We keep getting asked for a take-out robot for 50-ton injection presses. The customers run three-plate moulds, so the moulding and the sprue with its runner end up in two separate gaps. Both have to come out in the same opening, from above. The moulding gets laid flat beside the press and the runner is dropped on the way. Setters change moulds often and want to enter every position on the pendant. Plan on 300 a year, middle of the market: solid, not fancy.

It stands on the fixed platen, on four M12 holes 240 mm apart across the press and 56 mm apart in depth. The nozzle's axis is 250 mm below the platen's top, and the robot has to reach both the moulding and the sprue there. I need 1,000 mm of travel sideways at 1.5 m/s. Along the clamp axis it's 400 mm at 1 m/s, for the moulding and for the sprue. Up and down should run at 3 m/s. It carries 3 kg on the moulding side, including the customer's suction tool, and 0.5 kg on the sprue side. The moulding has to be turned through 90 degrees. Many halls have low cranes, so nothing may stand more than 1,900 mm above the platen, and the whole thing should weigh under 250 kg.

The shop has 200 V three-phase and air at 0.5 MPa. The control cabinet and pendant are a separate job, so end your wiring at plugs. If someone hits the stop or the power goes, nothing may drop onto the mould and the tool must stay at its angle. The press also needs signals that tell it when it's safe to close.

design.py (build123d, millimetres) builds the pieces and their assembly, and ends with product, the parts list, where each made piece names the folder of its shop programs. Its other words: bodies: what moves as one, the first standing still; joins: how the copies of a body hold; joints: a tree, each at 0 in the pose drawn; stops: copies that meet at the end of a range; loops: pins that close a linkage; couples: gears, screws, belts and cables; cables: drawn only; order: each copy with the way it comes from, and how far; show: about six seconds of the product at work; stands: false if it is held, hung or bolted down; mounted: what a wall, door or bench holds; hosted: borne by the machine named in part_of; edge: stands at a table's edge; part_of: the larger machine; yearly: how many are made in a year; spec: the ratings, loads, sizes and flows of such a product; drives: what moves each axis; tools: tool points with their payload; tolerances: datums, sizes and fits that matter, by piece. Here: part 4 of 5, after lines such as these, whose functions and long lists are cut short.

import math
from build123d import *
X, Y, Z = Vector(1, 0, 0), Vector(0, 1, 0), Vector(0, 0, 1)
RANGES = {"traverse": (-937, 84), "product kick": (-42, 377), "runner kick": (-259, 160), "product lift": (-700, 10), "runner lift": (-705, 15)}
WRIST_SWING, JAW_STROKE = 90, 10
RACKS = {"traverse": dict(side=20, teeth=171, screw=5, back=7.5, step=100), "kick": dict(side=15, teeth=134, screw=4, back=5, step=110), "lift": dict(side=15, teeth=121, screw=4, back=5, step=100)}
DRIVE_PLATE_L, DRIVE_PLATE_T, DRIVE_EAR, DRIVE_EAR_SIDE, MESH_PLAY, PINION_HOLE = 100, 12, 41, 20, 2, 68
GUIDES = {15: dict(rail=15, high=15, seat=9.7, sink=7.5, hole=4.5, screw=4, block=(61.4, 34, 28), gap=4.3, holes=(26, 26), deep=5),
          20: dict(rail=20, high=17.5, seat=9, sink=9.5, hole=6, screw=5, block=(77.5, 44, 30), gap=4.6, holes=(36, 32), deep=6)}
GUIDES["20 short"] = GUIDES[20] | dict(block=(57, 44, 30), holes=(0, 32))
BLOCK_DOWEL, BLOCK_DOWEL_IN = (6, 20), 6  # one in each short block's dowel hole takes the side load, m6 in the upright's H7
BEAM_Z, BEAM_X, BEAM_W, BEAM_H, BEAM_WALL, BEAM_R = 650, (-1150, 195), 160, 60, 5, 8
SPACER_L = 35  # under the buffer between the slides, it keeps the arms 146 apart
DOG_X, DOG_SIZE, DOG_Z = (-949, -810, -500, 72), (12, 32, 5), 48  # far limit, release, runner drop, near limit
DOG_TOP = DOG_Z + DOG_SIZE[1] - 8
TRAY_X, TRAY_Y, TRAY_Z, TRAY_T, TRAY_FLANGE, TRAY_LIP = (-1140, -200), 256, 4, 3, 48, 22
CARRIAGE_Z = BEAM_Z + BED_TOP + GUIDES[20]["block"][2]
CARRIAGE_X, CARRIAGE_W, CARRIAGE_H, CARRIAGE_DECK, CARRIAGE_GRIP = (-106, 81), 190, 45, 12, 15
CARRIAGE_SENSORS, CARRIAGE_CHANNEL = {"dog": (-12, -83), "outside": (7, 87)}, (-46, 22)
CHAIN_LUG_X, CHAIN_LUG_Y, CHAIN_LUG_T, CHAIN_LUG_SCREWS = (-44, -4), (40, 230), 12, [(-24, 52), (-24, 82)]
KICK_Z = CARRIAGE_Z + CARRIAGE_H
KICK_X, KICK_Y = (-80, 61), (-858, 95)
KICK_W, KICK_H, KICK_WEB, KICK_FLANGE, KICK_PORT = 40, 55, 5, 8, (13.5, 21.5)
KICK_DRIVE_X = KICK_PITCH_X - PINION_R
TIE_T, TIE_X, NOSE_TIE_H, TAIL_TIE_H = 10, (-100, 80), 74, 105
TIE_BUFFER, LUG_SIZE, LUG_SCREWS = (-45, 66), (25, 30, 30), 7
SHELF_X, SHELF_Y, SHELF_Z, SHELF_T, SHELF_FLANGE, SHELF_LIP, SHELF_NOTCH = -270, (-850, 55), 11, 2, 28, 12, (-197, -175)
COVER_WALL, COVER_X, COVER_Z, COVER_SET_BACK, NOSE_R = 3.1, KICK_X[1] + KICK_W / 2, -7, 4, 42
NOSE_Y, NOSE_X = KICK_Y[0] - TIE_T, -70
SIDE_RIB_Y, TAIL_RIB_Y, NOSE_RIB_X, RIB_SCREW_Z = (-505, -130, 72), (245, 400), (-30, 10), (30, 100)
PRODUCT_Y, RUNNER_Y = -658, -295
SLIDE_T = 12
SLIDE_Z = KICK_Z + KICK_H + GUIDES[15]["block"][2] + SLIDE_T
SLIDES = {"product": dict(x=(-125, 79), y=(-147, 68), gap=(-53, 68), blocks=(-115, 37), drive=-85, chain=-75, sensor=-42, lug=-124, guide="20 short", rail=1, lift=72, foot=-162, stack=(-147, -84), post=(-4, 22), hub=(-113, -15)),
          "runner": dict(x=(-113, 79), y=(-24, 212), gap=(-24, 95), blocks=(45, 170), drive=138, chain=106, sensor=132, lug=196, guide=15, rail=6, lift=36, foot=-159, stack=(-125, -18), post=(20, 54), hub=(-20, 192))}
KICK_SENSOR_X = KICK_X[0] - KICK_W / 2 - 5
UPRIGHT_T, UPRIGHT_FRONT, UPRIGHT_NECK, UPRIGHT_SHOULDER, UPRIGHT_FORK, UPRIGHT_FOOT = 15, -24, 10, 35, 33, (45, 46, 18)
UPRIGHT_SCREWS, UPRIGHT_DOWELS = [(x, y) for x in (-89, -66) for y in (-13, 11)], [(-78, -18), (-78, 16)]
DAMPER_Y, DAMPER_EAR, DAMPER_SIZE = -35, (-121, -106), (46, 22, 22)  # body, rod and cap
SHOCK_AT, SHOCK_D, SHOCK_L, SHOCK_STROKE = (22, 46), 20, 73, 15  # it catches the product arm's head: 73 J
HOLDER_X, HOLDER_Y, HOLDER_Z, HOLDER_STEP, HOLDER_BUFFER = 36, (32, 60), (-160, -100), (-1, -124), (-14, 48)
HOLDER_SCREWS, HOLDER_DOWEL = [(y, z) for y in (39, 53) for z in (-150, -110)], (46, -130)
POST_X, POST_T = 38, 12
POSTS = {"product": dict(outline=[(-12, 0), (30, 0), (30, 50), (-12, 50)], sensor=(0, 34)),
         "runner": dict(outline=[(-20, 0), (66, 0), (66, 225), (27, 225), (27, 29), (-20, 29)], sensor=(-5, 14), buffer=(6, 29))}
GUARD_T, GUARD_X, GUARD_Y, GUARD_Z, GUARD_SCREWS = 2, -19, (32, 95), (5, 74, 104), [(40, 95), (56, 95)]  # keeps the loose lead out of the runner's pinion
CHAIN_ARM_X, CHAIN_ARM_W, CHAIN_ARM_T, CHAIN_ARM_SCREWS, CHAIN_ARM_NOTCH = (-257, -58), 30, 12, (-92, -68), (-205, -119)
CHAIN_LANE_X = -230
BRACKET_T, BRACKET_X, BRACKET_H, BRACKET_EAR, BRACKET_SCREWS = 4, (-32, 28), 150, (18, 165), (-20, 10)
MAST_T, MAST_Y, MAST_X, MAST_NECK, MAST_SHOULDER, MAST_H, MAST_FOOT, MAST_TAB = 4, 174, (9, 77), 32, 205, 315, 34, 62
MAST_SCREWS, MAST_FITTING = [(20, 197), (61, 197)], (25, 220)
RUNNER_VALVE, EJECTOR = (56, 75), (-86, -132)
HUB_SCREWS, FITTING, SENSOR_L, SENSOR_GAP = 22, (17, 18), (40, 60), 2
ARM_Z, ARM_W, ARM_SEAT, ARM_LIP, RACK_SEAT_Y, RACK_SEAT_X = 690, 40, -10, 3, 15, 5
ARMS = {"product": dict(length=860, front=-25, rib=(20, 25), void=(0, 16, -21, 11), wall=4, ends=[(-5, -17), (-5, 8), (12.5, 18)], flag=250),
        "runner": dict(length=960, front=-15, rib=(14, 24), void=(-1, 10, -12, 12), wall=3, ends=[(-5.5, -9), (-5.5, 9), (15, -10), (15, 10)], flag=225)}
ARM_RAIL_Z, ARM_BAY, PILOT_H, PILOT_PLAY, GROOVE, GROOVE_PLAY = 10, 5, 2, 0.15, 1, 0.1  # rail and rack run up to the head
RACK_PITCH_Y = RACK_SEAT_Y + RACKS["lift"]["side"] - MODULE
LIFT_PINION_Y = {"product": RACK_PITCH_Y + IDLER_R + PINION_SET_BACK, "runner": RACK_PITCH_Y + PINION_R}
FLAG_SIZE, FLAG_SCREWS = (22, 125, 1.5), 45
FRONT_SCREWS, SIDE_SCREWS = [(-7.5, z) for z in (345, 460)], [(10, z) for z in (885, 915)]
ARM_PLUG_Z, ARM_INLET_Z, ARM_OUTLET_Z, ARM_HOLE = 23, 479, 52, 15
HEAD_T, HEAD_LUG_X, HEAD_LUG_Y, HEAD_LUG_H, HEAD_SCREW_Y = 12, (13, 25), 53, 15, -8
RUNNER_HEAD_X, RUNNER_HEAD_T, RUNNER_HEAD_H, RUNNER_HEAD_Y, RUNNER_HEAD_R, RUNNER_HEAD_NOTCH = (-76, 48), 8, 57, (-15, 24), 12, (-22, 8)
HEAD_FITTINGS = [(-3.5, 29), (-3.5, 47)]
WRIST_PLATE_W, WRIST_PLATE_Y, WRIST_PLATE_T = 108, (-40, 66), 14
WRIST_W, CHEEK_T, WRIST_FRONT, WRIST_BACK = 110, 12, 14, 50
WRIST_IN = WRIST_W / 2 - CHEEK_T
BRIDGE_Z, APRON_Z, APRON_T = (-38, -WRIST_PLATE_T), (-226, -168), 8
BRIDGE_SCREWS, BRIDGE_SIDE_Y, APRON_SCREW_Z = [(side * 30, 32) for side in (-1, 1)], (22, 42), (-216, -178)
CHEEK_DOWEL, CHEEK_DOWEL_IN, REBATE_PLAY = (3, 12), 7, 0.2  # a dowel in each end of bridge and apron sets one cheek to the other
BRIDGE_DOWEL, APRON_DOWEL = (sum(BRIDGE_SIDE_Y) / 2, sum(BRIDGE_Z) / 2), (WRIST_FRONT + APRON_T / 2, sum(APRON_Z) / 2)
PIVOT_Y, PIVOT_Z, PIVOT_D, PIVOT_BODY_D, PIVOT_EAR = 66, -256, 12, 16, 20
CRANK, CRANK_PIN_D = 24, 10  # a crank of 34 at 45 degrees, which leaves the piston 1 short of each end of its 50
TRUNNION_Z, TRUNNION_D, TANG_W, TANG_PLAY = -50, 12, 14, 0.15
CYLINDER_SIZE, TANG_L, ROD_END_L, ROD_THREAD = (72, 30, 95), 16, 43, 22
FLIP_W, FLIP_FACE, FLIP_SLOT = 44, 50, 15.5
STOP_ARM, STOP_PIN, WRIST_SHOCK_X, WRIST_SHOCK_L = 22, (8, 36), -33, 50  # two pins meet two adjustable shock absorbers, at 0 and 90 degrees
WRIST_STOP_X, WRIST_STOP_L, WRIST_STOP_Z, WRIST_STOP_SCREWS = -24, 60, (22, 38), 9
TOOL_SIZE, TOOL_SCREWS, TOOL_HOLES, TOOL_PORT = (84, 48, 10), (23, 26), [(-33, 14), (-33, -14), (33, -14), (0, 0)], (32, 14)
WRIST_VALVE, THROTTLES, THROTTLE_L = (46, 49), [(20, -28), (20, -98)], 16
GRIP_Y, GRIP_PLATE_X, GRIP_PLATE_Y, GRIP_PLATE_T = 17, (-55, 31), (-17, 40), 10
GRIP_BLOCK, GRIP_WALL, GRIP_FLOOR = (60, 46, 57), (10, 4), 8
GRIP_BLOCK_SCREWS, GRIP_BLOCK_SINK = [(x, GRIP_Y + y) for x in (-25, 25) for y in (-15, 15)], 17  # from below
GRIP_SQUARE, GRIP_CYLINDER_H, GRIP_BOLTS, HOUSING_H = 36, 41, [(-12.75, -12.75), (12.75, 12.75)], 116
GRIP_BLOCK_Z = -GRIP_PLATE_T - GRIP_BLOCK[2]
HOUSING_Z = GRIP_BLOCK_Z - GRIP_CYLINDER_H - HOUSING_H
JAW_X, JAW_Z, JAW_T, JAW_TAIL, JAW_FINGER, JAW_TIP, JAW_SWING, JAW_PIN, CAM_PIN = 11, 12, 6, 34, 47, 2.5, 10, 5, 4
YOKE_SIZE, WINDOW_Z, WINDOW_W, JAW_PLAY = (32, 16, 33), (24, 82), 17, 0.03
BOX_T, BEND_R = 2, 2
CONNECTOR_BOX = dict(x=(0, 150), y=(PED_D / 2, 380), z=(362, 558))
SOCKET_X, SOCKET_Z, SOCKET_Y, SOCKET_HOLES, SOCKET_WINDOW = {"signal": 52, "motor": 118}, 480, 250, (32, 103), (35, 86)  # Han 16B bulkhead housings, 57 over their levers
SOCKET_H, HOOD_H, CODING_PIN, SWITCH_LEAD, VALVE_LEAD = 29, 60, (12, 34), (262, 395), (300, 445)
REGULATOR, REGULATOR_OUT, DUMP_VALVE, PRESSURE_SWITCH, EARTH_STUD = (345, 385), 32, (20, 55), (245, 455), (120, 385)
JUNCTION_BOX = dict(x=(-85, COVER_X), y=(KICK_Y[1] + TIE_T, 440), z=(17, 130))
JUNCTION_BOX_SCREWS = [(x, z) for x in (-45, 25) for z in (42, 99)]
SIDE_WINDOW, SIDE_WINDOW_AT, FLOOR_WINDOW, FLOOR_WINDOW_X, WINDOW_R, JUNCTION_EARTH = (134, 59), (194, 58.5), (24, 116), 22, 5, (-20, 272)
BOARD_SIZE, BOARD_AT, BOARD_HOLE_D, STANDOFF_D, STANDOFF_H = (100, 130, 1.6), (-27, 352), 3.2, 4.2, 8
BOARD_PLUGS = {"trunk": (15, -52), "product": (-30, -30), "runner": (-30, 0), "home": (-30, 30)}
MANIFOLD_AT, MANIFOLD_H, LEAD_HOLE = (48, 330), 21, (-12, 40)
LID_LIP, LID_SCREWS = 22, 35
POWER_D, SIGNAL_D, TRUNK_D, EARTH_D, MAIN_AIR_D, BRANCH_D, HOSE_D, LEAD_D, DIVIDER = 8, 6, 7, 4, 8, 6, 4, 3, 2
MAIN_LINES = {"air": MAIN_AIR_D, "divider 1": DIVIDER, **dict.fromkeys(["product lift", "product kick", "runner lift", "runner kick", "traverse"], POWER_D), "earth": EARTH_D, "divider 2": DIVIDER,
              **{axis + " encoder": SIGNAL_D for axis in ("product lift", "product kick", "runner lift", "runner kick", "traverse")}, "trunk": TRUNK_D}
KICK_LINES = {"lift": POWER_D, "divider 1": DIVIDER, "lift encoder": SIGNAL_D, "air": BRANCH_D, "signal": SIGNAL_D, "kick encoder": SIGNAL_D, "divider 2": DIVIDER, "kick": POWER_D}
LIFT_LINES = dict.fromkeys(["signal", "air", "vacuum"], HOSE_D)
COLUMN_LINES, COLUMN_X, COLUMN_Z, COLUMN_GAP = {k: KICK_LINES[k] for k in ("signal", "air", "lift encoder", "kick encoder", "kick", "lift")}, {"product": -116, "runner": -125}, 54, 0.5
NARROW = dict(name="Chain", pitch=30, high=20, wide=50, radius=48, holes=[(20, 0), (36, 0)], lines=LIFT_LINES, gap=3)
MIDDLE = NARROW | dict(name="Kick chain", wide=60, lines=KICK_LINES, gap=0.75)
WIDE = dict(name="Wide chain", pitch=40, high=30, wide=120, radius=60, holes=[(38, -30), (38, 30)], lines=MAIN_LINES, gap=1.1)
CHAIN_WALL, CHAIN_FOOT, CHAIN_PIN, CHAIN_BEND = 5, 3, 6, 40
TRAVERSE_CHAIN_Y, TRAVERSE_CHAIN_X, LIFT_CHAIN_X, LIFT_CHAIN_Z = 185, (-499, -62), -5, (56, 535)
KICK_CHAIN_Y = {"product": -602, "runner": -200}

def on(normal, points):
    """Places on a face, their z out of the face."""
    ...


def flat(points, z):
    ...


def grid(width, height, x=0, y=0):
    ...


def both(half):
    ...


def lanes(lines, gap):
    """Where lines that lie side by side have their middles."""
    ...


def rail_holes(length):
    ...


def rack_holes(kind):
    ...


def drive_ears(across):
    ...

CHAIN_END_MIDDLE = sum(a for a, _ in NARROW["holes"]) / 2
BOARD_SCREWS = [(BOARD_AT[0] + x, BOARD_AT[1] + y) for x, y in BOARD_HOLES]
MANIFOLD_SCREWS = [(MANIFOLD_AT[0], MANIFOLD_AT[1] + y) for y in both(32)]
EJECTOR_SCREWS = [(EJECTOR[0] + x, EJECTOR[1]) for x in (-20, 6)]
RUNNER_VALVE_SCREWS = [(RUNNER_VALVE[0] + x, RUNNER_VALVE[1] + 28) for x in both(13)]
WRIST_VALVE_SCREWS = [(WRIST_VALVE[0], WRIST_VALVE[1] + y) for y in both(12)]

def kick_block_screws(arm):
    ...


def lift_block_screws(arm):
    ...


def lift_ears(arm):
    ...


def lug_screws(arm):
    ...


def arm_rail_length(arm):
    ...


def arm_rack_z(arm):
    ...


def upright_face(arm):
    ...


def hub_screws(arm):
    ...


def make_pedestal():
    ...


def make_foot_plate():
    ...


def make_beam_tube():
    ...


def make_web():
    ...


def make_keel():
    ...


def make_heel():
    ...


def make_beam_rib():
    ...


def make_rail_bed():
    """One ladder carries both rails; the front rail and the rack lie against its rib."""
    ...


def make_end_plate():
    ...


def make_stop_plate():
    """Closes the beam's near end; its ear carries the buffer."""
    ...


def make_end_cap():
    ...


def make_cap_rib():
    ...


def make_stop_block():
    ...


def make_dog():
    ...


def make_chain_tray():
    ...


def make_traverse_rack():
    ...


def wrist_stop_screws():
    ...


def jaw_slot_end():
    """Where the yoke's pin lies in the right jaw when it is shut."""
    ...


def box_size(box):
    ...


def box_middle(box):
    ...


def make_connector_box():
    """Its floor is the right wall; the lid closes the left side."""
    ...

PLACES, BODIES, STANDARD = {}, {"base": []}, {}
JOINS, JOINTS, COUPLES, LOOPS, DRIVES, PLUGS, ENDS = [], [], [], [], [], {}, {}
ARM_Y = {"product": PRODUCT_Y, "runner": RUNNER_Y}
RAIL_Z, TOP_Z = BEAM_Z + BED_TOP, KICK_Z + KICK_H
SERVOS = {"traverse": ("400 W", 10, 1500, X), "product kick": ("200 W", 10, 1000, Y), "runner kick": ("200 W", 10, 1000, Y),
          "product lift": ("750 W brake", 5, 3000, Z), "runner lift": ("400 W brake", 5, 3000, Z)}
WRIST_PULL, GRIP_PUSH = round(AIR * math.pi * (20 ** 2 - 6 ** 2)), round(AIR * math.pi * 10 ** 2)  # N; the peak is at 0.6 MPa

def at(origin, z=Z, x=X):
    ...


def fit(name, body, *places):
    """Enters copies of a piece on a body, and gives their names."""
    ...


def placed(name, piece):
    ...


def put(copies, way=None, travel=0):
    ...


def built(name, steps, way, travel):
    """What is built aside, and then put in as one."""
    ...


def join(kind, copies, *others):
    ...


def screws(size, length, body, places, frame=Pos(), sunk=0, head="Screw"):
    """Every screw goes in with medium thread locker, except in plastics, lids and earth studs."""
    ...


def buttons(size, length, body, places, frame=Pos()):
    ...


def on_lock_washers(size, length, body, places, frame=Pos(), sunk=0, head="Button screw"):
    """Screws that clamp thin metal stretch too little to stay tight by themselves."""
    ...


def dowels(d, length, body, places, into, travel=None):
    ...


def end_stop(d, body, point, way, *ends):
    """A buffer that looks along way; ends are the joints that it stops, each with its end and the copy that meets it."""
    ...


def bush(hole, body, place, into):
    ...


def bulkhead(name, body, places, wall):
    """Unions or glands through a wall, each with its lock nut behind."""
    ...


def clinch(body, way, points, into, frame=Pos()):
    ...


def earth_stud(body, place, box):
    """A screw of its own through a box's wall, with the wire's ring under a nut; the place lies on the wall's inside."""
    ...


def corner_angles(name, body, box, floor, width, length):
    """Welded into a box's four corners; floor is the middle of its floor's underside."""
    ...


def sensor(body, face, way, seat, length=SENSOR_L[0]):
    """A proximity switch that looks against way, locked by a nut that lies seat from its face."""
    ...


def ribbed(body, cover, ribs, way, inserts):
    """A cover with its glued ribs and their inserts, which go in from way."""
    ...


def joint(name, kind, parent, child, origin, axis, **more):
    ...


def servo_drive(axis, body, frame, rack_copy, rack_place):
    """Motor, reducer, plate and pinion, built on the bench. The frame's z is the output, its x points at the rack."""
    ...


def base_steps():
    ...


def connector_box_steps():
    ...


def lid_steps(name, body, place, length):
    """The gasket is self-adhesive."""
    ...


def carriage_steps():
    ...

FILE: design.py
def slide_steps(arm):
    s, p, product, body, name = SLIDES[arm], POSTS[arm], arm == "product", arm + " slide", arm.capitalize()
    here = Pos(0, ARM_Y[arm], SLIDE_Z)
    plate = fit(name + " slide", body, here)
    bench = [put(plate), put(fit(name + " post", body, here), Z, 20), screws(5, 16, body, on(-Z, [(POST_X, y, 5.5 - SLIDE_T) for y in s["post"]]), here, 6),
             put(fit("Stop lug", body, here * Pos(TIE_BUFFER[0], s["lug"], -SLIDE_T)), -Z, 20), screws(5, 40, body, on(-Z, flat(lug_screws(arm), -SLIDE_T - LUG_SIZE[2])), here),
             dowels(4, 20, body, [here * place for place in on(Z, flat(UPRIGHT_DOWELS, -10))], *plate)]
    if product:
        prong = here * at((KICK_X[1], s["y"][1], -SLIDE_T / 2), Y)
        bench += [put(fit("Buffer spacer", body, prong), Y, 12), end_stop(22, body, prong.position + Y * SPACER_L, Y, ("product kick", 1, "Runner slide-1"), ("runner kick", 0, "Runner slide-1")),
                  put(fit("Chain bracket", body, here * Pos(0, s["y"][0], 0)), -Y, 30),
                  *on_lock_washers(5, 12, body, on(-Y, [(x, s["y"][0] - BRACKET_T, -SLIDE_T / 2) for x in BRACKET_SCREWS]), here, head="Screw"), *CHAINS["product lift"].end_steps(False)]
    else:
        bench.append(end_stop(28, body, (here * Pos(POST_X, *p["buffer"])).position, Z, ("runner lift", 0, "Runner head-1")))
    frame = here * at((KICK_DRIVE_X, s["drive"], DRIVE_PLATE_T), -Z)
    dog_top = TOP_Z + DOG_SIZE[2] + SENSOR_GAP + 1
    flag_face = ARM_W / 2 + FLAG_SIZE[2] + SENSOR_GAP + 0.5
    steps = [*built(body, bench, Z, 60), screws(4, 12, body, on(Z, flat(kick_block_screws(arm), -4.5)), here, 5),
             put(fit("Chain arm", body, here * Pos(0, s["chain"], 0)), Z, 20), screws(5, 20, body, on(Z, [(x, s["chain"], CHAIN_ARM_T) for x in CHAIN_ARM_SCREWS]), here),
             *built(arm + " kick drive", servo_drive(arm + " kick", body, frame, ["Kick rack-1"], PLACES["Kick rack"][0]), Z, 60), screws(5, 20, body, on(-Z, flat(drive_ears(False), 0)), frame),
             *sensor(body, (KICK_SENSOR_X, ARM_Y[arm] + s["sensor"], dog_top), Z, SLIDE_Z - dog_top),
             put(fit("Sensor hub", body, here * Pos(*s["hub"], 0)), Z, 20), screws(3, 20, body, on(Z, flat(hub_screws(arm), 8)), here),
             *sensor(body, (flag_face, ARM_Y[arm] + p["sensor"][0], SLIDE_Z + p["sensor"][1]), X, POST_X + POST_T / 2 - flag_face)]
    if product:
        return steps + [put(fit("Ejector", body, here * Pos(*EJECTOR, 0)), Z, 40), screws(3, 20, body, on(Z, flat(EJECTOR_SCREWS, 12)), here)]
    valve = here * at((RUNNER_VALVE[0], MAST_Y, RUNNER_VALVE[1]), -Y)
    mast = [put(fit("Hose mast", body, here)), put(fit("Gripper valve", body, valve) + fit("Valve solenoids", body, valve), -Y, 20),
            screws(4, 30, body, on(-Y, [(x, MAST_Y - 26, z) for x, z in RUNNER_VALVE_SCREWS]), here), *bulkhead("Lead gland", body, [here * Pos(*MAST_FITTING, MAST_H)], MAST_T)]
    return steps + [*built("mast", mast, Y, 60), *on_lock_washers(5, 12, body, on(Z, flat(MAST_SCREWS, MAST_T)), here, head="Screw")]


def lift_steps(arm):
    """Arm, blocks, upright and drive are built on the bench and lowered into the slide."""
    a, s, product, body, slide, name = ARMS[arm], SLIDES[arm], arm == "product", arm + " arm", arm + " slide", arm.capitalize()
    here, there, size, face = Pos(0, ARM_Y[arm], ARM_Z), Pos(0, ARM_Y[arm], SLIDE_Z), s["guide"], upright_face(arm)
    g, side, inside = GUIDES[size], RACKS["lift"]["side"], sum(a["void"][:2]) / 2
    rack_place = here * at((RACK_SEAT_X - side / 2, RACK_PITCH_Y, arm_rack_z(arm)), Y, Z)
    lift_rack, frame, flag = fit("Lift rack", body, rack_place), there * at((face, LIFT_PINION_Y[arm], s["lift"]), X, -Y), here * at((ARM_W / 2, 0, a["flag"]), X, Y)
    bench = [put(fit(name + " arm", body, here)), put(fit(name + " rail", body, here * at((ARM_SEAT, s["rail"], ARM_RAIL_Z), -X, Z)), -X, 30),
             screws(g["screw"], 16, body, on(-X, [(ARM_SEAT - g["seat"], s["rail"], ARM_RAIL_Z + z) for z in rail_holes(arm_rail_length(arm))]), here, 9),
             put(lift_rack, Y, 30), buttons(4, 25, body, on(-X, [(RACK_SEAT_X - side, RACK_SEAT_Y + RACKS["lift"]["back"], arm_rack_z(arm) + z) for z in rack_holes("lift")]), here),
             put(fit("Flag", body, flag), X, 10), buttons(3, 6, body, on(Z, [(0, y, FLAG_SIZE[2]) for y in both(FLAG_SCREWS)]), flag),
             buttons(4, 8, body, on(-Y, [(x, a["front"], z) for x, z in FRONT_SCREWS]) if product else on(X, [(ARM_W / 2, *p) for p in SIDE_SCREWS]), here)]
    for z in reversed(s["stack"]):
        place, travel = there * at((ARM_SEAT, s["rail"], z), -X, Z), SLIDE_Z - ARM_Z + z + 40
        runner = fit(f"Guide block {size}", slide, place)
        if product:
            bench += built(f"pinned block {z}", [put(runner), dowels(*BLOCK_DOWEL, slide, [place * Pos(0, 0, g["block"][2] - BLOCK_DOWEL_IN)], *runner)], -Z, travel)
        else:
            bench.append(put(runner, -Z, travel))
    sunk, top = 8 if product else 7.5, a["length"]
    carrier = [put(fit(name + " upright", slide, there)), *built(arm + " lift drive", servo_drive(arm + " lift", slide, frame, lift_rack, rack_place), Y, 110),
               screws(5, 25, slide, on(Z, flat(lift_ears(arm), DRIVE_PLATE_T)), frame, 20)]
    bench += [*built(arm + " upright", carrier, -X, 60), screws(g["screw"], 12, slide, on(-X, [(face - UPRIGHT_T + sunk, y, z) for y, z in lift_block_screws(arm)]), there, sunk),
              put(fit(name + " head", body, here * Pos(0, 0, top)), Z, 30), screws(5, 20, body, on(Z, flat(a["ends"], top + (HEAD_T - 5.5 if product else RUNNER_HEAD_T))), here, 6)]
    if product:
        bench += [put(join("press", fit("Blanking plug", body, here * at((inside, a["front"], ARM_PLUG_Z), -Y)), "Product arm-1"), -Y, 10),
                  bush(ARM_HOLE, body, here * at((inside, a["front"], ARM_INLET_Z), -Y), "Product arm-1"), screws(5, 8, body, on(-X, [(-ARM_W / 2, HEAD_SCREW_Y, top + HEAD_T / 2)]), here)]
    else:
        bench += bulkhead("Union", body, [here * at((RUNNER_HEAD_X[0], y, top + z), -X, Y) for y, z in HEAD_FITTINGS], RUNNER_HEAD_T)
        bench.append(put(join("snap", fit("Long snap bush 15", body, here * Pos(inside, 0, top + RUNNER_HEAD_T)), "Runner head-1"), Z, 15))
    steps = [*built(arm + " lift", bench, Z, 450), screws(8, 30, slide, on(Z, flat(UPRIGHT_SCREWS, UPRIGHT_FOOT[2])), there),
             bush(ARM_HOLE, body, here * at((ARM_W / 2, sum(a["void"][2:]) / 2, ARM_OUTLET_Z), X, Y), name + " arm-1")]
    middle = face - UPRIGHT_T / 2
    if product:
        ENDS["product lift", 1] = ["Wrist plate-1", "Damper-1"]
        return steps + [put(fit("Damper", slide, here * Pos(middle, DAMPER_Y, RANGES["product lift"][1])), -Z, 25),
                        {"put": fit("Nut M10x1", slide, there * at((middle, DAMPER_Y, DAMPER_EAR[1]))), "path": [[0, 0, 10], [0, -40, 0], [0, 0, -120]]}]
    return steps + [end_stop(28, slide, (there * Pos(middle, s["rail"], s["foot"])).position, -Z, ("runner lift", 1, "Gripper plate-1")), put(fit("Pinion guard", slide, there), Z, 80),
                    *on_lock_washers(4, 10, slide, on(-X, [(POST_X - POST_T / 2 - GUARD_T, *p) for p in GUARD_SCREWS]), there)]


def holder_steps():
    """The shock absorber's holder would not pass the kick rack, so it goes on from behind once the arm is in."""
    body, there, back = "product slide", Pos(0, PRODUCT_Y, SLIDE_Z), upright_face("product") - UPRIGHT_T
    tip = ARM_Z + ARMS["product"]["length"] - HEAD_LUG_H + RANGES["product lift"][0] - SLIDE_Z
    shock = fit("Shock absorber", body, there * Pos(*SHOCK_AT, tip - SHOCK_STROKE))
    ENDS["product lift", 0] = ["Product head-1", *shock]
    bench = [put(fit("Shock holder", body, there)), put(shock, Z, 50), put(fit("Nut M20x1.5", body, there * at((*SHOCK_AT, HOLDER_STEP[1]), -Z, Y)), -Z, 40),
             end_stop(34, body, (there * Pos(*HOLDER_BUFFER, HOLDER_Z[0])).position, -Z)]
    return [*built("shock holder", bench, Y, 70), screws(6, 30, body, on(-X, [(back, *p) for p in HOLDER_SCREWS]), there),
            dowels(8, 28, body, [there * at((back + 28, *HOLDER_DOWEL), -X, Y)], "Product upright-1")]

def wrist_steps():
    body, here = "product arm", Pos(0, PRODUCT_Y, ARM_Z)
    pivot, eye = here * Pos(0, PIVOT_Y, PIVOT_Z), here * Pos(0, PIVOT_Y - CRANK, TRUNNION_Z)
    crank, tool = pivot * Pos(0, -CRANK, CRANK), pivot * at((0, -FLIP_FACE, 0), -Y)
    plate = [put(fit("Wrist plate", body, here))]
    barrel, rod, flip = fit("Wrist cylinder", "wrist barrel", eye), fit("Wrist piston rod", "wrist rod", eye), fit("Flip block", "wrist", pivot)
    shaft = fit("Pivot shaft", "wrist", pivot * Rot(0, 90, 0))
    reeds = fit("Reed switch", "wrist barrel", *[eye * Pos(x, 1.5 - CYLINDER_SIZE[1] / 2, z) for x, z in zip(both(CYLINDER_SIZE[0] / 2 - 10), (-TANG_L - 15, -TANG_L - CYLINDER_SIZE[2] + 15))])
    throttles = fit("Speed controller", "wrist barrel", *[eye * place for place in on(Y, [(x, CYLINDER_SIZE[1] / 2, z) for x, z in THROTTLES])])
    cylinder = [put(barrel + rod + reeds + throttles), put(fit("Nut M10", "wrist rod", crank * Pos(0, 0, ROD_END_L)), -Z, 24), put(fit("Rod end", "wrist rod", crank), -Z, 20),
                put(fit("Trunnion", body, eye * Rot(0, 90, 0)), X, 60),
                *[put(join("clamp", fit("Grip ring", body, eye * at((side * (TANG_W / 2 + TANG_PLAY), 0, 0), side * X, Y)), "Trunnion-1"), side * X, WRIST_IN) for side in (-1, 1)]]
    pins = dowels(*STOP_PIN, "wrist", [pivot * place for place in on(-X, [(STOP_PIN[1] / 2 - FLIP_W / 2, *p) for p in ((-STOP_ARM, 0), (0, -STOP_ARM))])], *flip)
    shocks = fit("Wrist shock absorber", body, *[pivot * Pos(WRIST_SHOCK_X, y, STOP_PIN[0] / 2) for y in both(STOP_ARM)])
    ENDS.update({("wrist", end): [pins["put"][end], shocks[end]] for end in (0, 1)})
    stop = [put(fit("Wrist stop", body, pivot)), put(shocks, Z, 40), put(fit("Nut M10x1", body, *[pivot * at((WRIST_SHOCK_X, y, WRIST_STOP_Z[1]), Z, Y) for y in both(STOP_ARM)]), Z, 20)]
    linkage = [put(flip), pins, put(shaft, X, 80), screws(5, 8, "wrist", on(Y, [(x, PIVOT_BODY_D, 0) for x in both(15)]), pivot, head="Set screw"), *built("wrist cylinder", cylinder, Z, 40),
               dowels(CRANK_PIN_D, 40, "wrist", [crank * at((-20, 0, 0), X, Y)], *flip, travel=50)]
    cheeks = []
    for name, side in (("Left cheek", -1), ("Right cheek", 1)):
        cheek_copy, seat = fit(name, body, here), pivot * at((side * WRIST_IN, 0, 0), side * X, Y)
        rings = join("press", fit("Bearing outer ring", body, seat), *cheek_copy) + join("press", fit("Bearing inner ring", "wrist", seat), *shaft)
        cheeks.append([*built(name.lower(), [put(cheek_copy), put(rings, -side * X, 10)], side * X, 20),
                       screws(5, 16, body, on(side * X, [(side * (WRIST_W / 2 - 5.5), y, z) for y, z in [(y, sum(BRIDGE_Z) / 2) for y in BRIDGE_SIDE_Y] + [(PIVOT_Y - CRANK, TRUNNION_Z)]]), here, 6)])
    ties = []
    for name, end, point in (("Wrist bridge", WRIST_IN + GROOVE, BRIDGE_DOWEL), ("Apron", WRIST_IN, APRON_DOWEL)):
        tie = fit(name, body, here)
        ties.append([put(tie), *[dowels(*CHEEK_DOWEL, body, [here * at((side * (end - CHEEK_DOWEL_IN), *point), side * X, Y)], *tie) for side in (-1, 1)]])
    frame = [*ties[0], *cheeks[0][:2], *built("wrist stop", stop, X, 20), screws(5, 16, body, on(-X, [(5.5 - WRIST_W / 2, *p) for p in wrist_stop_screws()]), here, 6),
             *built("linkage", linkage, X, 80), *built("apron", ties[1], X, 20), *cheeks[1], cheeks[0][2],
             *[screws(4, 20, body, on(side * X, [(side * WRIST_W / 2, WRIST_FRONT + APRON_T / 2, z) for z in APRON_SCREW_Z]), here) for side in (-1, 1)],
             *built("tool plate", [put(fit("Tool plate", "wrist", tool)), *bulkhead("Union", "wrist", [tool * Pos(*TOOL_PORT, TOOL_SIZE[2]) * Rot(0, 0, 90)], TOOL_SIZE[2] + GROOVE)], -Y, 20),
             screws(5, 16, "wrist", on(Z, flat(grid(*TOOL_SCREWS), TOOL_SIZE[2] - 5.5)), tool, 6)]
    joint("wrist", "hinge", body, "wrist", pivot.position, X, range=[0, WRIST_SWING])
    joint("wrist barrel", "hinge", body, "wrist barrel", eye.position, X, range=[-4, 1])
    joint("wrist rod", "slide", "wrist barrel", "wrist rod", eye.position, -Z, range=[0, 2 * CRANK])
    LOOPS.append({"between": ["wrist rod", "wrist"], "at": list(crank.position), "axis": list(X)})
    torque = round(WRIST_PULL * CRANK / 1000, 1)  # at the ends of the return stroke, which lifts the tool: it holds 3 kg at 100 mm upright to 34 m/s2 of lift, and the controller uses 25
    DRIVES.append({"joint": "wrist", "by": barrel + rod, "rated": torque, "peak": round(1.2 * torque, 1), "speed": 225})
    plate += [put(fit("Wrist valve", body, here * Pos(*WRIST_VALVE, 0)), Z, 20), screws(3, 12, body, on(Z, flat(WRIST_VALVE_SCREWS, 4)), here)]
    return [*built("wrist plate", plate, -Z, 90), screws(5, 20, body, on(-Z, flat(ARMS["product"]["ends"], 6 - WRIST_PLATE_T)), here, 7),
            *built("wrist", frame, -Z, 30), screws(6, 25, body, on(Z, flat(BRIDGE_SCREWS, 0)), here)]


def gripper_steps():
    body, here = "runner arm", Pos(0, RUNNER_Y, ARM_Z)
    foot, seat = here * Pos(0, GRIP_Y, HOUSING_Z), here * Pos(0, GRIP_Y, HOUSING_Z + HOUSING_H)
    cam = foot * Pos(0, 0, JAW_Z + JAW_TAIL)
    housing, yoke, barrel, rod = fit("Jaw housing", body, foot), fit("Yoke", "yoke", cam), fit("Grip cylinder", body, seat), fit("Grip piston rod", "yoke", seat)
    joint("jaws", "slide", body, "yoke", cam.position, -Z, range=[0, JAW_STROKE])
    fingers = [put(yoke)]
    for name, side in (("right jaw", 1), ("left jaw", -1)):
        hinge, (slot_x, slot_z) = foot * at((side * JAW_X, 0, JAW_Z), -side * Y, side * X), jaw_slot_end()
        fingers.append(put(fit("Jaw", name, hinge), -Z, 20))
        joint(name, "hinge", body, name, hinge.position, side * Y, range=[0, JAW_SWING])
        LOOPS.append({"type": "slot", "between": [name, "yoke"], "at": list(hinge.position + Z * JAW_TAIL), "axis": list(Y), "along": list(Vector(side * slot_x, 0, slot_z - JAW_TAIL).normalized())})
    fingers.append(dowels(CAM_PIN, YOKE_SIZE[1], "yoke", [cam * at((x, YOKE_SIZE[1] / 2, 0), -Y) for x in both(JAW_X)], *yoke, travel=20))
    DRIVES.append({"joint": "jaws", "by": barrel + rod, "rated": GRIP_PUSH, "peak": round(1.2 * GRIP_PUSH), "speed": 100})
    gripper = [put(housing), *built("fingers", fingers, X, 50), dowels(JAW_PIN, GRIP_SQUARE, body, [foot * at((x, GRIP_SQUARE / 2, JAW_Z), -Y) for x in both(JAW_X)], *housing, travel=40),
               put(barrel + rod, Z, 60), put(fit("Gripper block", body, here * Pos(0, GRIP_Y, GRIP_BLOCK_Z)), Z, 20), screws(5, 60, body, on(Z, flat(GRIP_BOLTS, GRIP_CYLINDER_H + GRIP_FLOOR)), seat, 50)]
    return [put(fit("Gripper plate", body, here), -Z, 20), screws(5, 16, body, on(-Z, flat(ARMS["runner"]["ends"], 5.5 - GRIP_PLATE_T)), here, 6),
            *built("gripper", gripper, -Z, 30), screws(4, 50, body, on(-Z, flat(GRIP_BLOCK_SCREWS, GRIP_BLOCK_Z + GRIP_BLOCK_SINK)), here, GRIP_BLOCK_SINK)]


def cover_steps():
    body, kick = "carriage", Pos(0, 0, KICK_Z)
    rim, long, middle = Pos(COVER_X, 0, KICK_Z), box_size(JUNCTION_BOX)[1], box_middle(JUNCTION_BOX)
    (left, right), (front, rear), (bottom, top) = (JUNCTION_BOX[k] for k in "xyz")
    box, lid_place = fit("Junction box", body, kick)[0], kick * Pos(middle.X, middle.Y, top)
    angles = corner_angles("Junction angle", body, box, kick * Pos(middle.X, middle.Y, bottom), right - left, long)
    standoffs = join("press", fit("Standoff", body, *on(Z, flat(BOARD_SCREWS, KICK_Z + bottom))), box)
    bench = [put([box]), angles, put(standoffs, -Z, 12), clinch(body, -Z, flat(MANIFOLD_SCREWS, bottom), box, kick),
             *[clinch(body, way, [(middle.X + d, y, top - LID_LIP / 2) for d in both(LID_SCREWS)], box, kick) for y, way in ((front + BOX_T, Y), (rear - BOX_T, -Y))],
             *earth_stud(body, kick * at((*JUNCTION_EARTH, bottom + BOX_T), Z, X), box),
             put(join("press", fit("Side grommet", body, kick * at((left + BOX_T, *SIDE_WINDOW_AT), X, Y)), box), X, 8),
             put(join("press", fit("Floor grommet", body, kick * Pos(FLOOR_WINDOW_X, TRAVERSE_CHAIN_Y, bottom + BOX_T)), box), Z, 8)]
    steps = [*built("junction box", bench, Y, 30), *on_lock_washers(5, 12, body, on(Y, [(x, front + BOX_T, z) for x, z in JUNCTION_BOX_SCREWS]), kick, head="Screw"),
             bush(10, body, kick * at((LEAD_HOLE[0], front + BOX_T, LEAD_HOLE[1]), Y), box)]
    for name, ribs, heights, grip, length in (("Tail cover", TAIL_RIB_Y, RIB_SCREW_Z, BOX_T, 10), ("Side cover", SIDE_RIB_Y, RIB_SCREW_Z[:1], KICK_W, 50)):
        holes = [[Vector(COVER_X, y, KICK_Z + z) for z in heights] for y in ribs]
        cover = ribbed(body, fit(name, body, rim), fit("Cover rib", body, *[rim * Pos(0, y, 0) for y in ribs]), -X, holes)
        fixing = screws(4, length, body, on(-X, [hole - X * grip for rib in holes for hole in rib]))
        steps += [*built(name.lower(), cover, X, 30), fixing if grip == BOX_T else {"put": fixing["put"], "path": [[-215, 0, 0], [0, 0, 300]]}]
    nose, holes = Pos(0, NOSE_Y + COVER_SET_BACK, KICK_Z + COVER_Z + NOSE_R), [Vector(x, NOSE_Y, KICK_Z + RIB_SCREW_Z[0]) for x in NOSE_RIB_X]
    cover = ribbed(body, fit("Nose cover", body, nose), fit("Nose rib", body, *[nose * Pos(x, 0, 0) for x in NOSE_RIB_X]), Y, [[hole] for hole in holes])
    return steps + [*built("nose cover", cover, -Y, 30), screws(4, 16, body, on(Y, [hole + Y * TIE_T for hole in holes])),
                    put(fit("Board", body, kick * Pos(*BOARD_AT, bottom + STANDOFF_H)), Z, 120), buttons(3, 6, body, on(Z, flat(BOARD_SCREWS, bottom + STANDOFF_H + BOARD_SIZE[2])), kick),
                    put(fit("Air manifold", body, kick * Pos(*MANIFOLD_AT, bottom + BOX_T)), Z, 120), screws(4, 25, body, on(Z, flat(MANIFOLD_SCREWS, bottom + BOX_T + MANIFOLD_H)), kick),
                    *lid_steps("Junction", body, lid_place, long)]


class Chain:
    """A cable chain from its fixed pin to its moving one; out points to its loop, and over from its fixed run to its moving run."""

    def __init__(self, axis, size, links, bodies, fixed, moving, out, over, feet):
        self.axis, self.size, self.links, self.bodies, self.out, self.over, self.feet = axis, size, links, bodies, out, over, feet
        self.fixed, self.moving, self.across = Vector(fixed), Vector(moving), out.cross(over)
        self.name, self.lanes = size["name"], lanes(size["lines"], size["gap"])
        self.limit = math.degrees(2 * math.asin(size["pitch"] / 2 / size["radius"])) + 0.05
        pins, headings, self.turns = self.lay(0)
        self.places = [at(self.fixed + out * u + over * v, out * math.sin(h) - over * math.cos(h), out * math.cos(h) + over * math.sin(h)) for (u, v), h in zip(pins, headings)]
        self.owners = [f"{axis} link {k}" for k in range(links)]

    def lay(self, travel):
        """Pins, headings and bends of the links on two straights and a half circle."""
        pitch, radius = self.size["pitch"], self.size["radius"]
        reach = (self.moving + SERVOS[self.axis][3] * travel - self.fixed).dot(self.out)

        def halve(low, high, short):
            for _ in range(24):
                middle = (low + high) / 2
                low, high = (middle, high) if short(middle) else (low, middle)
            return low

        def walk(straight):
            def point(s):
                a = min(max((s - straight) / radius, 0), math.pi)
                return min(s, straight) + radius * math.sin(a) - max(s - straight - math.pi * radius, 0), radius * (1 - math.cos(a))

            pins, s = [(0, 0)], 0
            for _ in range(self.links):
                bent = straight - pitch < s < straight + math.pi * radius
                s = halve(s, s + 2 * pitch, lambda t: math.dist(point(t), pins[-1]) < pitch) if bent else s + pitch
                pins.append(point(s))
            return pins

        pins = walk(halve(0, self.links * pitch, lambda straight: walk(straight)[-1][0] < reach))
        headings = [math.atan2(abs(b[1] - a[1]), b[0] - a[0]) for a, b in zip(pins, pins[1:])]
        return pins, headings, [math.degrees(b - a) for a, b in zip([0] + headings, headings)]

    def pose(self, travel):
        turns = self.lay(travel)[2]
        return {self.owners[k]: round(turns[k] - self.turns[k], 3) for k in (0, *range(2, self.links - 1))}

    def end_steps(self, moving):
        """An end bracket with its strain relief."""
        body, foot, way = self.bodies[moving], self.feet[moving], 1 if moving else -1
        place = at((self.fixed, self.moving)[moving], -foot.normalized(), self.out * -way)
        middle = (place * Pos(way * (self.size["high"] / 2 + 2.6), 0, 0)).position
        clamps = fit(self.name + " cable clamp", body, *[at(middle, up, self.across.cross(up)) for up in both(self.over)])
        return [put(fit(self.name + (" fixed end", " moving end")[moving], body, place) + clamps, -foot.normalized(), 25),
                buttons(4, 10 if moving else 8, body, on(Z, [(way * a, b, CHAIN_FOOT - foot.length) for a, b in self.size["holes"]]), place)]

    def steps(self):
        steps = self.end_steps(True)
        for k, (body, place) in enumerate(zip(self.owners, self.places)):
            steps.append({"put": fit(self.name + " link", body, place), "in_place": "threaded"})
            joint(body, "hinge", [self.bodies[0], *self.owners][k], body, place.position, self.across, range=[-self.turns[k], self.limit - self.turns[k]], limp=True)
        LOOPS.append({"between": [self.owners[-1], self.bodies[1]], "at": list(self.moving), "axis": list(self.across)})
        return steps

    def way(self, lane):
        """A cable's points through the links, shifted by lane."""
        return [[body, list((place * Pos(self.size["pitch"] / 2, 0, 0)).position + lane), list(place.x_axis.direction)] for body, place in zip(self.owners, self.places)]


PIN_H, WIDE_PIN_H = NARROW["high"] / 2 + CHAIN_FOOT, WIDE["high"] / 2 + CHAIN_FOOT
CHAINS = {chain.axis: chain for chain in [
    Chain("traverse", WIDE, 20, ("base", "carriage"), (TRAVERSE_CHAIN_X[0], TRAVERSE_CHAIN_Y, BEAM_Z + TRAY_Z + WIDE_PIN_H),
          (TRAVERSE_CHAIN_X[1], TRAVERSE_CHAIN_Y, CARRIAGE_Z + CARRIAGE_DECK + CHAIN_LUG_T + WIDE_PIN_H), -X, Z, [-Z * WIDE_PIN_H] * 2),
    *[Chain(arm + " kick", MIDDLE, links, ("carriage", arm + " slide"), (CHAIN_LANE_X, KICK_CHAIN_Y[arm], KICK_Z + SHELF_Z + PIN_H),
            Vector(CHAIN_LANE_X, ARM_Y[arm] + SLIDES[arm]["chain"], SLIDE_Z + CHAIN_ARM_T + PIN_H) + out * CHAIN_END_MIDDLE, out, Z, [-Z * PIN_H] * 2) for arm, links, out in (("product", 16, -Y), ("runner", 15, Y))],
    Chain("product lift", NARROW, 20, ("product slide", "product arm"), (LIFT_CHAIN_X, PRODUCT_Y + SLIDES["product"]["y"][0] + PIN_H, SLIDE_Z + LIFT_CHAIN_Z[0]),
          (LIFT_CHAIN_X, PRODUCT_Y + ARMS["product"]["front"] - PIN_H, ARM_Z + LIFT_CHAIN_Z[1]), Z, Y, [-Y * PIN_H, Y * PIN_H])]}

joint("traverse", "slide", "base", "carriage", (0, 0, CARRIAGE_Z), X, range=RANGES["traverse"])
for arm, other, clear in (("product", "runner", 1), ("runner", "product", 0)):
    joint(arm + " kick", "slide", "carriage", arm + " slide", (0, ARM_Y[arm], SLIDE_Z), Y, range=RANGES[arm + " kick"], after={other + " kick": RANGES[other + " kick"][clear]})
    joint(arm + " lift", "slide", arm + " slide", arm + " arm", (0, ARM_Y[arm], SLIDE_Z), Z, range=RANGES[arm + " lift"])

ORDER = [*base_steps(), *CHAINS["traverse"].end_steps(False), *connector_box_steps(), *carriage_steps(), *CHAINS["product kick"].end_steps(False), *CHAINS["runner kick"].end_steps(False),
         *slide_steps("runner"), *slide_steps("product"), *lift_steps("runner"), *lift_steps("product"),
         *gripper_steps(), *wrist_steps(), *holder_steps(), *[step for chain in CHAINS.values() for step in chain.steps()], *cover_steps()]


# ================================================================ cables and hoses

BLACK, YELLOW, RED, EARTH = "black rubber", "#d9b800 plastic", "#d8301c plastic", "#6fae2a plastic"
LOOM_Y = {line: TRAVERSE_CHAIN_Y + shift for line, shift in CHAINS["traverse"].lanes.items()}
LEVELS = {line: KICK_Z + COLUMN_Z + rise for line, rise in lanes(COLUMN_LINES, COLUMN_GAP).items()}
BRANCH_Y, TRAVERSE_LEVEL = {"product": 245, "runner": 253}, 876

# Diameter, y and z of each line where it leaves the junction box
EXITS = {**{f"{arm} {line}": (d, LOOM_Y.get(f"{arm} {line}", BRANCH_Y[arm]), LEVELS[line]) for arm in ARM_Y for line, d in COLUMN_LINES.items()},
         **{line: (MAIN_LINES[line], LOOM_Y[line], TRAVERSE_LEVEL) for line in ("traverse", "traverse encoder")}}


def run(body, d, *points):
    """A cable's way from corner to corner on one body, each corner rounded to more than three diameters."""
    points = [Vector(p) for p in points]
    ways = [(b - a).normalized() for a, b in zip(points, points[1:])]
    marks = [(points[0], ways[0])]
    for corner, before, after in zip(points[1:], ways, ways[1:]):
        setback = 3.25 * d * math.tan(math.radians(before.get_angle(after)) / 2)
        marks += [(corner - before * setback, before), (corner + after * setback, after)]
    marks.append((points[-1], ways[-1]))
    return [[body, list(p), list(way)] for (p, way), (last, _) in zip(marks, [(Z * -1000, 0)] + marks) if (p - last).length > 0.5]


def free(body, *points):
    """A loop that hangs free: points with their headings."""
    return [[body, list(p), list(Vector(way).normalized())] for p, way in points]


def cable(d, finish, *parts):
    return {"d": d, "finish": finish, "through": [point for part in parts for point in part]}


def loom(line, start, *onward):
    """From the pedestal under the beam, through the traverse chain and up into the junction box."""
    chain, d, y = CHAINS["traverse"], MAIN_LINES[line], LOOM_Y[line]
    x, z = 95 - chain.lanes[line], chain.fixed.Z
    return (run("base", d, *start, (x, 600, 545), (x, 380, 585), (x, y, 600), (-110, y, 600), (-175, y, z - 11), (-380, y, z - 11), (-440, y, z), (-470, y, z)) + chain.way(Y * chain.lanes[line])
            + run("carriage", d, (-40, y, chain.moving.Z), (FLOOR_WINDOW_X, y, chain.moving.Z), (FLOOR_WINDOW_X, y, onward[0][2]), *onward))


def from_hood(line):
    """Six lines leave each hood's gland, in a ring."""
    kind = "motor" if line in SERVOS or line == "earth" else "signal"
    k = [name for name in MAIN_LINES if name != "air" and "divider" not in name].index(line) % 6
    start = Vector(SOCKET_X[kind], CONNECTOR_BOX["y"][1] + SOCKET_H + HOOD_H, SOCKET_Z) + X.rotate(Axis.Y, (30, -30, 90, -90, 150, -150)[k]) * 8
    return start, start + Y * (104 if k % 2 == 0 else 92)


def to_plug(axis, k, lead):
    end, way = PLUGS[axis][k]
    return end - way * lead, end


def kick_line(arm, line):
    """Corners from the junction box's window along the kick beam to the kick chain, the way through that chain, and its far end."""
    chain, (_, y, z) = CHAINS[arm + " kick"], EXITS[f"{arm} {line}"]
    column, shift, floor = COLUMN_X[arm], chain.lanes[line], chain.fixed.Z
    x = CHAIN_LANE_X + shift
    bends = [(column, -400 - 2 * shift, z), (x, -500 - 2 * shift, floor)] if arm == "product" else [(column, -310 + 1.3 * shift, z), (x, -310 + 1.3 * shift, floor)]
    return [(column, y, z), *bends, (x, (chain.fixed - chain.out * 30).Y, floor)], chain.way(X * shift), Vector(x, (chain.moving - chain.out * 8).Y, chain.moving.Z)


def motor_cables():
    cables = []
    for arm, motion, k in ((arm, motion, k) for arm in ARM_Y for motion in ("lift", "kick") for k in range(2)):
        line, axis = motion + " encoder" * k, f"{arm} {motion}"
        corners_, links, start = kick_line(arm, line)
        d, end, back = KICK_LINES[line], PLUGS[axis][k][0], start - Y * 28
        way = {"product lift": [start + Y * (80 + 10 * k), (-385 + 30 * k, -640 + 12 * k, 935), (-352 + 12 * k, end.Y, 1066 - 16 * k), *to_plug(axis, k, 34 - 8 * k)],
               "product kick": [(start.X, end.Y + 40 + 12 * k, start.Z), *to_plug(axis, k, 40 + 12 * k)],
               "runner lift": [back, (back.X, back.Y, 985 - 14 * k), (end.X, end.Y - 32, 985 - 14 * k), *to_plug(axis, k, 32)],
               "runner kick": [back, (back.X, back.Y, 972 + 20 * k), (-75, end.Y, end.Z), end]}[axis]
        cables.append(cable(d, BLACK, loom(f"{arm} {line}", from_hood(f"{arm} {line}"), *corners_), links, run(arm + " slide", d, start, *way)))
    for k, line in enumerate(("traverse", "traverse encoder")):
        d, y, z = EXITS[line]
        cables.append(cable(d, BLACK, loom(line, from_hood(line), (PLUGS["traverse"][k][0].X, y, z), *to_plug("traverse", k, 50))))
    return cables


def trunk_lines():
    """Signals to the board, air to the manifold and the earth to its stud; from board and manifold a branch goes to each slide."""
    board_top, air_top = KICK_Z + JUNCTION_BOX["z"][0] + STANDOFF_H + BOARD_SIZE[2], KICK_Z + JUNCTION_BOX["z"][0] + BOX_T + MANIFOLD_H
    plug = {name: Vector(BOARD_AT[0] + x, BOARD_AT[1] + y, board_top) for name, (x, y) in BOARD_PLUGS.items()}
    right, regulator_z, signal, motor = CONNECTOR_BOX["x"][1], REGULATOR[1] - 60, SOCKET_X["signal"], SOCKET_X["motor"]
    outlet, inlet = (Vector(right + REGULATOR_OUT, REGULATOR[0] + y, regulator_z) for y in (DUMP_VALVE[1], -20))
    insert_z, earth = CONNECTOR_BOX["z"][0] + 12, Vector(right - BOX_T - 4, EARTH_STUD[0] + 16, EARTH_STUD[1])
    box_earth, coil = Vector(JUNCTION_EARTH[0] + 16, JUNCTION_EARTH[1], KICK_Z + JUNCTION_BOX["z"][0] + BOX_T + 4), Vector(outlet.X, outlet.Y - 16, REGULATOR[1] + 10)
    cables = [cable(TRUNK_D, BLACK, loom("trunk", from_hood("trunk"), (plug["trunk"].X, plug["trunk"].Y, 896), plug["trunk"])),
              cable(MAIN_AIR_D, BLACK, loom("air", (outlet, outlet + Y * 35, (172, 420, 470), (158, 590, 470)), (MANIFOLD_AT[0], MANIFOLD_AT[1] + 20, 905), (MANIFOLD_AT[0], MANIFOLD_AT[1] + 20, air_top))),
              cable(EARTH_D, EARTH, loom("earth", from_hood("earth"), (12, box_earth.Y, 886), (12, box_earth.Y, box_earth.Z), box_earth)),
              cable(10, RED, free("base", (inlet, -Y), (inlet + (45, -55, -8), (1, -1, -0.3)), (inlet + (125, -140, -62), (1, -1, -1.1)))),
              cable(5, BLACK, free("base", ((right + 12, PRESSURE_SWITCH[0], PRESSURE_SWITCH[1] + 28), Z), ((right + 10, 150, 550), -Y), ((right + 10, 40, 490), -Z), ((right + 12, 150, 395), (0, 1, -0.2)), ((right + 18, 222, 395), (0.3, 1, 0))),
                    run("base", 5, (right + 23, 244, 395), (right + 23, *SWITCH_LEAD), (signal, *SWITCH_LEAD), (signal, SWITCH_LEAD[0], insert_z))),
              cable(HOSE_D, BLACK, run("base", HOSE_D, coil, (coil.X, coil.Y, VALVE_LEAD[1]), (coil.X, *VALVE_LEAD), (signal, *VALVE_LEAD), (signal, SOCKET_Y + 30, insert_z + 30), (signal, SOCKET_Y + 30, insert_z))),
              cable(HOSE_D, BLACK, run("base", HOSE_D, inlet + (-2, 0, 22), (inlet.X - 2, PRESSURE_SWITCH[0], inlet.Z + 22), (inlet.X + 2, PRESSURE_SWITCH[0], 400), (right + 18, PRESSURE_SWITCH[0], PRESSURE_SWITCH[1] - 28))),
              cable(EARTH_D, EARTH, run("base", EARTH_D, earth, earth + Y * 25, (motor, SOCKET_Y - 34, 405), (motor, SOCKET_Y - 34, insert_z)))]
    for side, (x, y) in zip((-1, 1), CARRIAGE_SENSORS.values()):
        lane, z, end = LEAD_HOLE[0] + side * 1.6, KICK_Z + LEAD_HOLE[1], plug["home"] + X * (2 * side)
        rise = [(x, y, 803), (lane, 70, 803), (lane, 70, z)] if side < 0 else [(x, y, 800), (lane + 4, 55, 810), (lane, 55, z)]
        cables.append(cable(LEAD_D, BLACK, run("carriage", LEAD_D, (x, y, BEAM_Z + DOG_TOP + SENSOR_GAP + SENSOR_L[1]), *rise, (lane, 119, z), (lane, 119, 912), (end.X, end.Y, 912), end)))
    for x in SOCKET_X.values():  # from the control cabinet's two sockets to the robot's loom
        cables.append(cable(16, BLACK, run("base", 16, (x, SOCKET_Y, insert_z), (x, SOCKET_Y, SOCKET_Z), (x, CONNECTOR_BOX["y"][1] - 12, SOCKET_Z))))
    for n, arm in enumerate(ARM_Y):
        hub, port = Vector(*SLIDES[arm]["hub"]) + (0, ARM_Y[arm], SLIDE_Z + 13), Vector(EJECTOR[0] - 32, PRODUCT_Y + EJECTOR[1], SLIDE_Z + 6)
        for line, finish, source, top in (("signal", BLACK, plug[arm], 872 + 8 * n), ("air", YELLOW, Vector(MANIFOLD_AT[0] + 4 - 8 * n, MANIFOLD_AT[1] - 20 * n, air_top), 888 - 8 * n)):
            corners_, links, start = kick_line(arm, line)
            d, y, z = EXITS[f"{arm} {line}"]
            back, lane_y = start - Y * 28, RUNNER_Y + GUARD_Y[1] + 8
            way = {"product signal": [(start.X, hub.Y + 18, start.Z), hub - X * 45, hub - X * 9],
                   "product air": [start + Y * 70, (start.X, start.Y + 70, 874), (start.X - 15, port.Y, 884), (-165, port.Y, 880), port - X * 22, port],
                   "runner signal": [back, (back.X, back.Y, 958), (-130, hub.Y, 945), (-70, hub.Y, hub.Z), hub - X * 9],
                   "runner air": [back, (back.X, back.Y, 964), (-130, lane_y, 964), (-75, lane_y, 930), (RUNNER_VALVE[0], lane_y, 930), (RUNNER_VALVE[0], -134, 930), (RUNNER_VALVE[0], -134, SLIDE_Z + RUNNER_VALVE[1])]}[f"{arm} {line}"]
            inside = [(source.X, y, top), (source.X, y, z)] if line == "air" else [(-30 + 8 * n, y, top), (-30 + 8 * n, y, z)]
            cables.append(cable(d, finish, run("carriage", d, source, (source.X, source.Y, top), *inside, *corners_), links, run(arm + " slide", d, start, *way)))
    return cables


def sensor_leads():
    cables = []
    for arm in ARM_Y:
        s, y, (post_y, post_z) = SLIDES[arm], ARM_Y[arm], POSTS[arm]["sensor"]
        hub = Vector(*s["hub"]) + (0, y, SLIDE_Z + 18)
        home, up = Vector(KICK_SENSOR_X, y + s["sensor"], TOP_Z + DOG_SIZE[2] + SENSOR_GAP + 1 + SENSOR_L[0]), Vector(64, y + post_y, SLIDE_Z + post_z)
        over = [home + Z * 26] if arm == "product" else [home + Z * 30, (-60, hub.Y - 3, 926)]
        across = [(up.X + 11, y - 40, 930), (38, y - 85, 972), (-48, y - 85, 972), (-48, y - 40, 965)] if arm == "product" else [(up.X + 11, y + 100, 915), (-60, y + 100, 915), (-60, y + 165, 945)]
        cables.append(cable(LEAD_D, BLACK, run(arm + " slide", LEAD_D, home, *over, hub + (-4, -3, 18), hub + (-4, -3, 0))))
        cables.append(cable(LEAD_D, BLACK, run(arm + " slide", LEAD_D, up, up + X * 11, *across, hub + (4, 3, 34), hub + (4, 3, 0))))
    return cables


def product_arm_lines():
    """Signals, air and vacuum go through the lift chain and down inside the arm to the wrist."""
    chain, y, void = CHAINS["product lift"], PRODUCT_Y, ARMS["product"]["void"]
    hub, ejector_at, valve = Vector(*SLIDES["product"]["hub"]) + (0, y, SLIDE_Z + 18), Vector(*EJECTOR) + (0, y, SLIDE_Z), Vector(*WRIST_VALVE) + (0, y, ARM_Z)
    port, inlet_z, outlet_z = Vector(TOOL_PORT[0], y + PIVOT_Y - FLIP_FACE - TOOL_SIZE[2] + FITTING[0], ARM_Z + PIVOT_Z + TOOL_PORT[1]), ARM_Z + ARM_INLET_Z, ARM_Z + ARM_OUTLET_Z
    foot = SLIDE_Z + 5
    starts = [[hub + (-4, 3, 0), hub + (-4, 3, 80), (-46, y - 126, 988), (-46, y - 126, foot)],
              [ejector_at + (-7, 0, 36), ejector_at + (-7, 0, 90), (-75, y - 100, 1030), (-46, y - 140, 1010), (-46, y - 140, foot)], [Vector(ejector_at.X + 32, y - 133, foot)]]
    cables = [cable(LEAD_D, BLACK, run("product slide", LEAD_D, hub + (4, -3, 0), hub + (4, -3, 70), ejector_at + (20, 5, 90), ejector_at + (20, 5, 30)))]
    for k, (line, finish, start) in enumerate(zip(LIFT_LINES, (BLACK, YELLOW, BLACK), starts)):
        lane, side, (_, entry, z) = chain.lanes[line], 4.2 * (k - 1), start[-1]
        x, inside, lane_y = LIFT_CHAIN_X + lane, sum(void[:2]) / 2 + side, y + sum(void[2:]) / 2 + side
        ends = [[(valve.X, lane_y, outlet_z), (valve.X, valve.Y - 7, outlet_z)], [(60, lane_y, outlet_z), (60, lane_y, 706), (valve.X + 3, valve.Y - 26, 706), (valve.X + 3, valve.Y - 8, 706)],
                [(72, lane_y, outlet_z), (66, -580, 695), (56, -545, 580), (port.X + 10, -545, 490)]][k]
        cables.append(cable(HOSE_D, finish, run("product slide", HOSE_D, *start, (x, entry, z), (x, chain.fixed.Y, chain.fixed.Z - 20), (x, chain.fixed.Y, chain.fixed.Z - 8)), chain.way(X * lane),
                            run("product arm", HOSE_D, (x, chain.moving.Y, chain.moving.Z - 8), (x, chain.moving.Y, chain.moving.Z - 19), (inside, chain.moving.Y, inlet_z + 18), (inside, chain.moving.Y, inlet_z), (inside, y - 6, inlet_z), (inside, y - 6, 1000), (4.5, lane_y, 900), (4.5, lane_y, outlet_z), *ends),
                            free("wrist", (port + Y * 40, -Y), (port, -Y)) if k == 2 else []))
    back = y + PIVOT_Y - CRANK + CYLINDER_SIZE[1] / 2
    for z, throttle, out in zip((706, 718), PLACES["Speed controller"], (34, 44)):  # from the valve to the throttles at both ends of the cylinder
        end = throttle.position + Y * THROTTLE_L
        cables.append(cable(HOSE_D, BLACK, run("product arm", HOSE_D, valve + (0, 8, z - ARM_Z), valve + (0, 8 + out, z - ARM_Z), (end.X + 4, valve.Y + 8 + out, end.Z + 24)), free("wrist barrel", (end + Y * 3, -Y), (end, -Y))))
    for side, reed in zip((-1, 1), PLACES["Reed switch"]):
        end = reed.position + Z * 11
        cables.append(cable(LEAD_D, BLACK, run("product arm", LEAD_D, valve + (4 * side, 7, 50), valve + (4 * side, 55, 50), (10 * side, valve.Y + 55, 660), (end.X, back + 14, 631)),
                            free("wrist barrel", ((end.X, back - 16, 629), -Y), ((end.X, end.Y - 2, 620.5), -Z), *[(end, -Z)] * (side > 0))))
    return cables


def runner_arm_lines():
    """Two hoses and the grip switch's lead hang free between the slide and the arm's head, then run down inside the arm."""
    y, head, outlet_z = RUNNER_Y, ARM_Z + ARMS["runner"]["length"], ARM_Z + ARM_OUTLET_Z
    hub, mast = Vector(*SLIDES["runner"]["hub"]) + (0, y, SLIDE_Z + 13), Vector(*MAST_FITTING) + (0, y, SLIDE_Z + MAST_H)
    valve, barrel_z = Vector(RUNNER_VALVE[0], y + MAST_Y - 26, SLIDE_Z + RUNNER_VALVE[1]), ARM_Z + GRIP_BLOCK_Z
    cables = []
    for k in range(3):
        lane_y, end = y + 4.2 * (k - 1), Vector(GRIP_SQUARE / 2, y + GRIP_Y + 8 * (k - 1), barrel_z - (8, 33, 20)[k])
        down = [(4.5, lane_y, head - 30), (4.5, lane_y, outlet_z), (44 + 6 * k, lane_y, outlet_z), (50 + 6 * k, end.Y, end.Z), end]
        if k < 2:
            (fitting_y, fitting_z), port = (y + HEAD_FITTINGS[k][0], head + HEAD_FITTINGS[k][1]), valve + (12 * k - 6, 0, 4)
            cables.append(cable(HOSE_D, BLACK, run("runner slide", HOSE_D, port, (port.X, -191 - 5 * k, port.Z), (-90, -191 - 5 * k, port.Z), (-175 - 8 * k, y, port.Z), (-200 - 8 * k, y, 1100), (-200 - 8 * k, y, 1400)),
                                free("runner slide", ((-285 + 26 * k, y, 1565), Z)),
                                run("runner arm", HOSE_D, (-135, fitting_y, fitting_z - 4), (-110, fitting_y, fitting_z), (-50, fitting_y, fitting_z), (4.5, lane_y, fitting_z), *down)))
        else:
            cables.append(cable(HOSE_D, BLACK, free("runner slide", (hub + (4, 3, 5), Z), ((-14, -112, 1090), (0, -0.4, 1)), ((18, -138, 1146), (1, 0, 0.3)), ((52, -112, 1160), (-0.1, 1, 0.3)), (mast - Z * FITTING[0], Z), (mast + Z * 22, Z),
                                                    ((21, -105, 1295), (0, -1, 1.2)), ((10, -205, 1355), (-0.2, -1, 0.55)), ((-12, -250, 1440), Z)),
                                run("runner arm", HOSE_D, (0, y + 48, head + 22), (4.5, y + 40, head + 44), (4.5, lane_y, head + 44), *down)))
    for side, top in ((-1, 140), (1, 128)):  # to both solenoids
        start, end = hub + (-4, 3 * side, 5), valve + (10 * side, 13, top)
        cables.append(cable(LEAD_D, BLACK, run("runner slide", LEAD_D, start, start + Z * 165, (0, end.Y + 2 * side, 1110), (end.X, end.Y, 1133 + 2 * side), end)))
    return cables


def show():
    """One cycle: into the mould, grip, out, along the beam, drop the runner, lay the moulding down, and home."""
    down, pose, frames = {"product lift": -685, "runner lift": -690}, dict.fromkeys([*RANGES, "wrist", "jaws"], 0), []
    cycle = [(down, 0.65), ({"product kick": 210, "runner kick": 130}, 0.4), ({"jaws": JAW_STROKE}, 0.2), ({"product kick": 60, "runner kick": -140}, 0.4), (dict.fromkeys(down, 0), 0.65),
             ({"traverse": -490, "product kick": 20}, 0.7), ({"jaws": 0}, 0.2), ({"traverse": -900, "wrist": WRIST_SWING, "runner kick": 0}, 0.7), ({"product lift": -400}, 0.5), ({"product lift": 0}, 0.5),
             ({"traverse": 0, "wrist": 0, "product kick": 0}, 1.2)]
    for goal, seconds in cycle:
        start, count = dict(pose), 1 + int(max(abs(v - pose[k]) for k, v in goal.items()) // 55)
        for n in range(1, count + 1):
            pose.update({k: round(start[k] + (v - start[k]) * n / count, 2) for k, v in goal.items()})
            links = {k: v for axis, chain in CHAINS.items() if axis in goal for k, v in chain.pose(pose[axis]).items()}
            frames.append({"move": {**{k: pose[k] for k in goal}, **links}, "seconds": round(seconds / count, 3), "steady": True})
    return frames


if __name__ == "__main__":
    assembly = Compound(children=[
        *placed("Pedestal", make_pedestal()),  # Pedestal

        *placed("Foot plate", make_foot_plate()),  # Foot plate
        *placed("Beam tube", make_beam_tube()),  # Beam tube
        *placed("Web", make_web()),  # Web
        *placed("Beam rib", make_beam_rib()),  # Beam rib
        *placed("Keel", make_keel()),  # Keel
        *placed("Heel", make_heel()),  # Heel
        *placed("Rail bed", make_rail_bed()),  # Rail bed
        *placed("End plate", make_end_plate()),  # End plate
        *placed("Stop plate", make_stop_plate()),  # Stop plate
        *placed("Traverse rack", make_traverse_rack()),  # Traverse rack
        *placed("Stop block", make_stop_block()),  # Stop block
        *placed("Dog", make_dog()),  # Dog
        *placed("Chain tray", make_chain_tray()),  # Chain tray
        *placed("End cap", make_end_cap()),  # End cap
        *placed("Cap rib", make_cap_rib()),  # Cap rib
        *placed("Connector box", make_connector_box()),  # Connector box
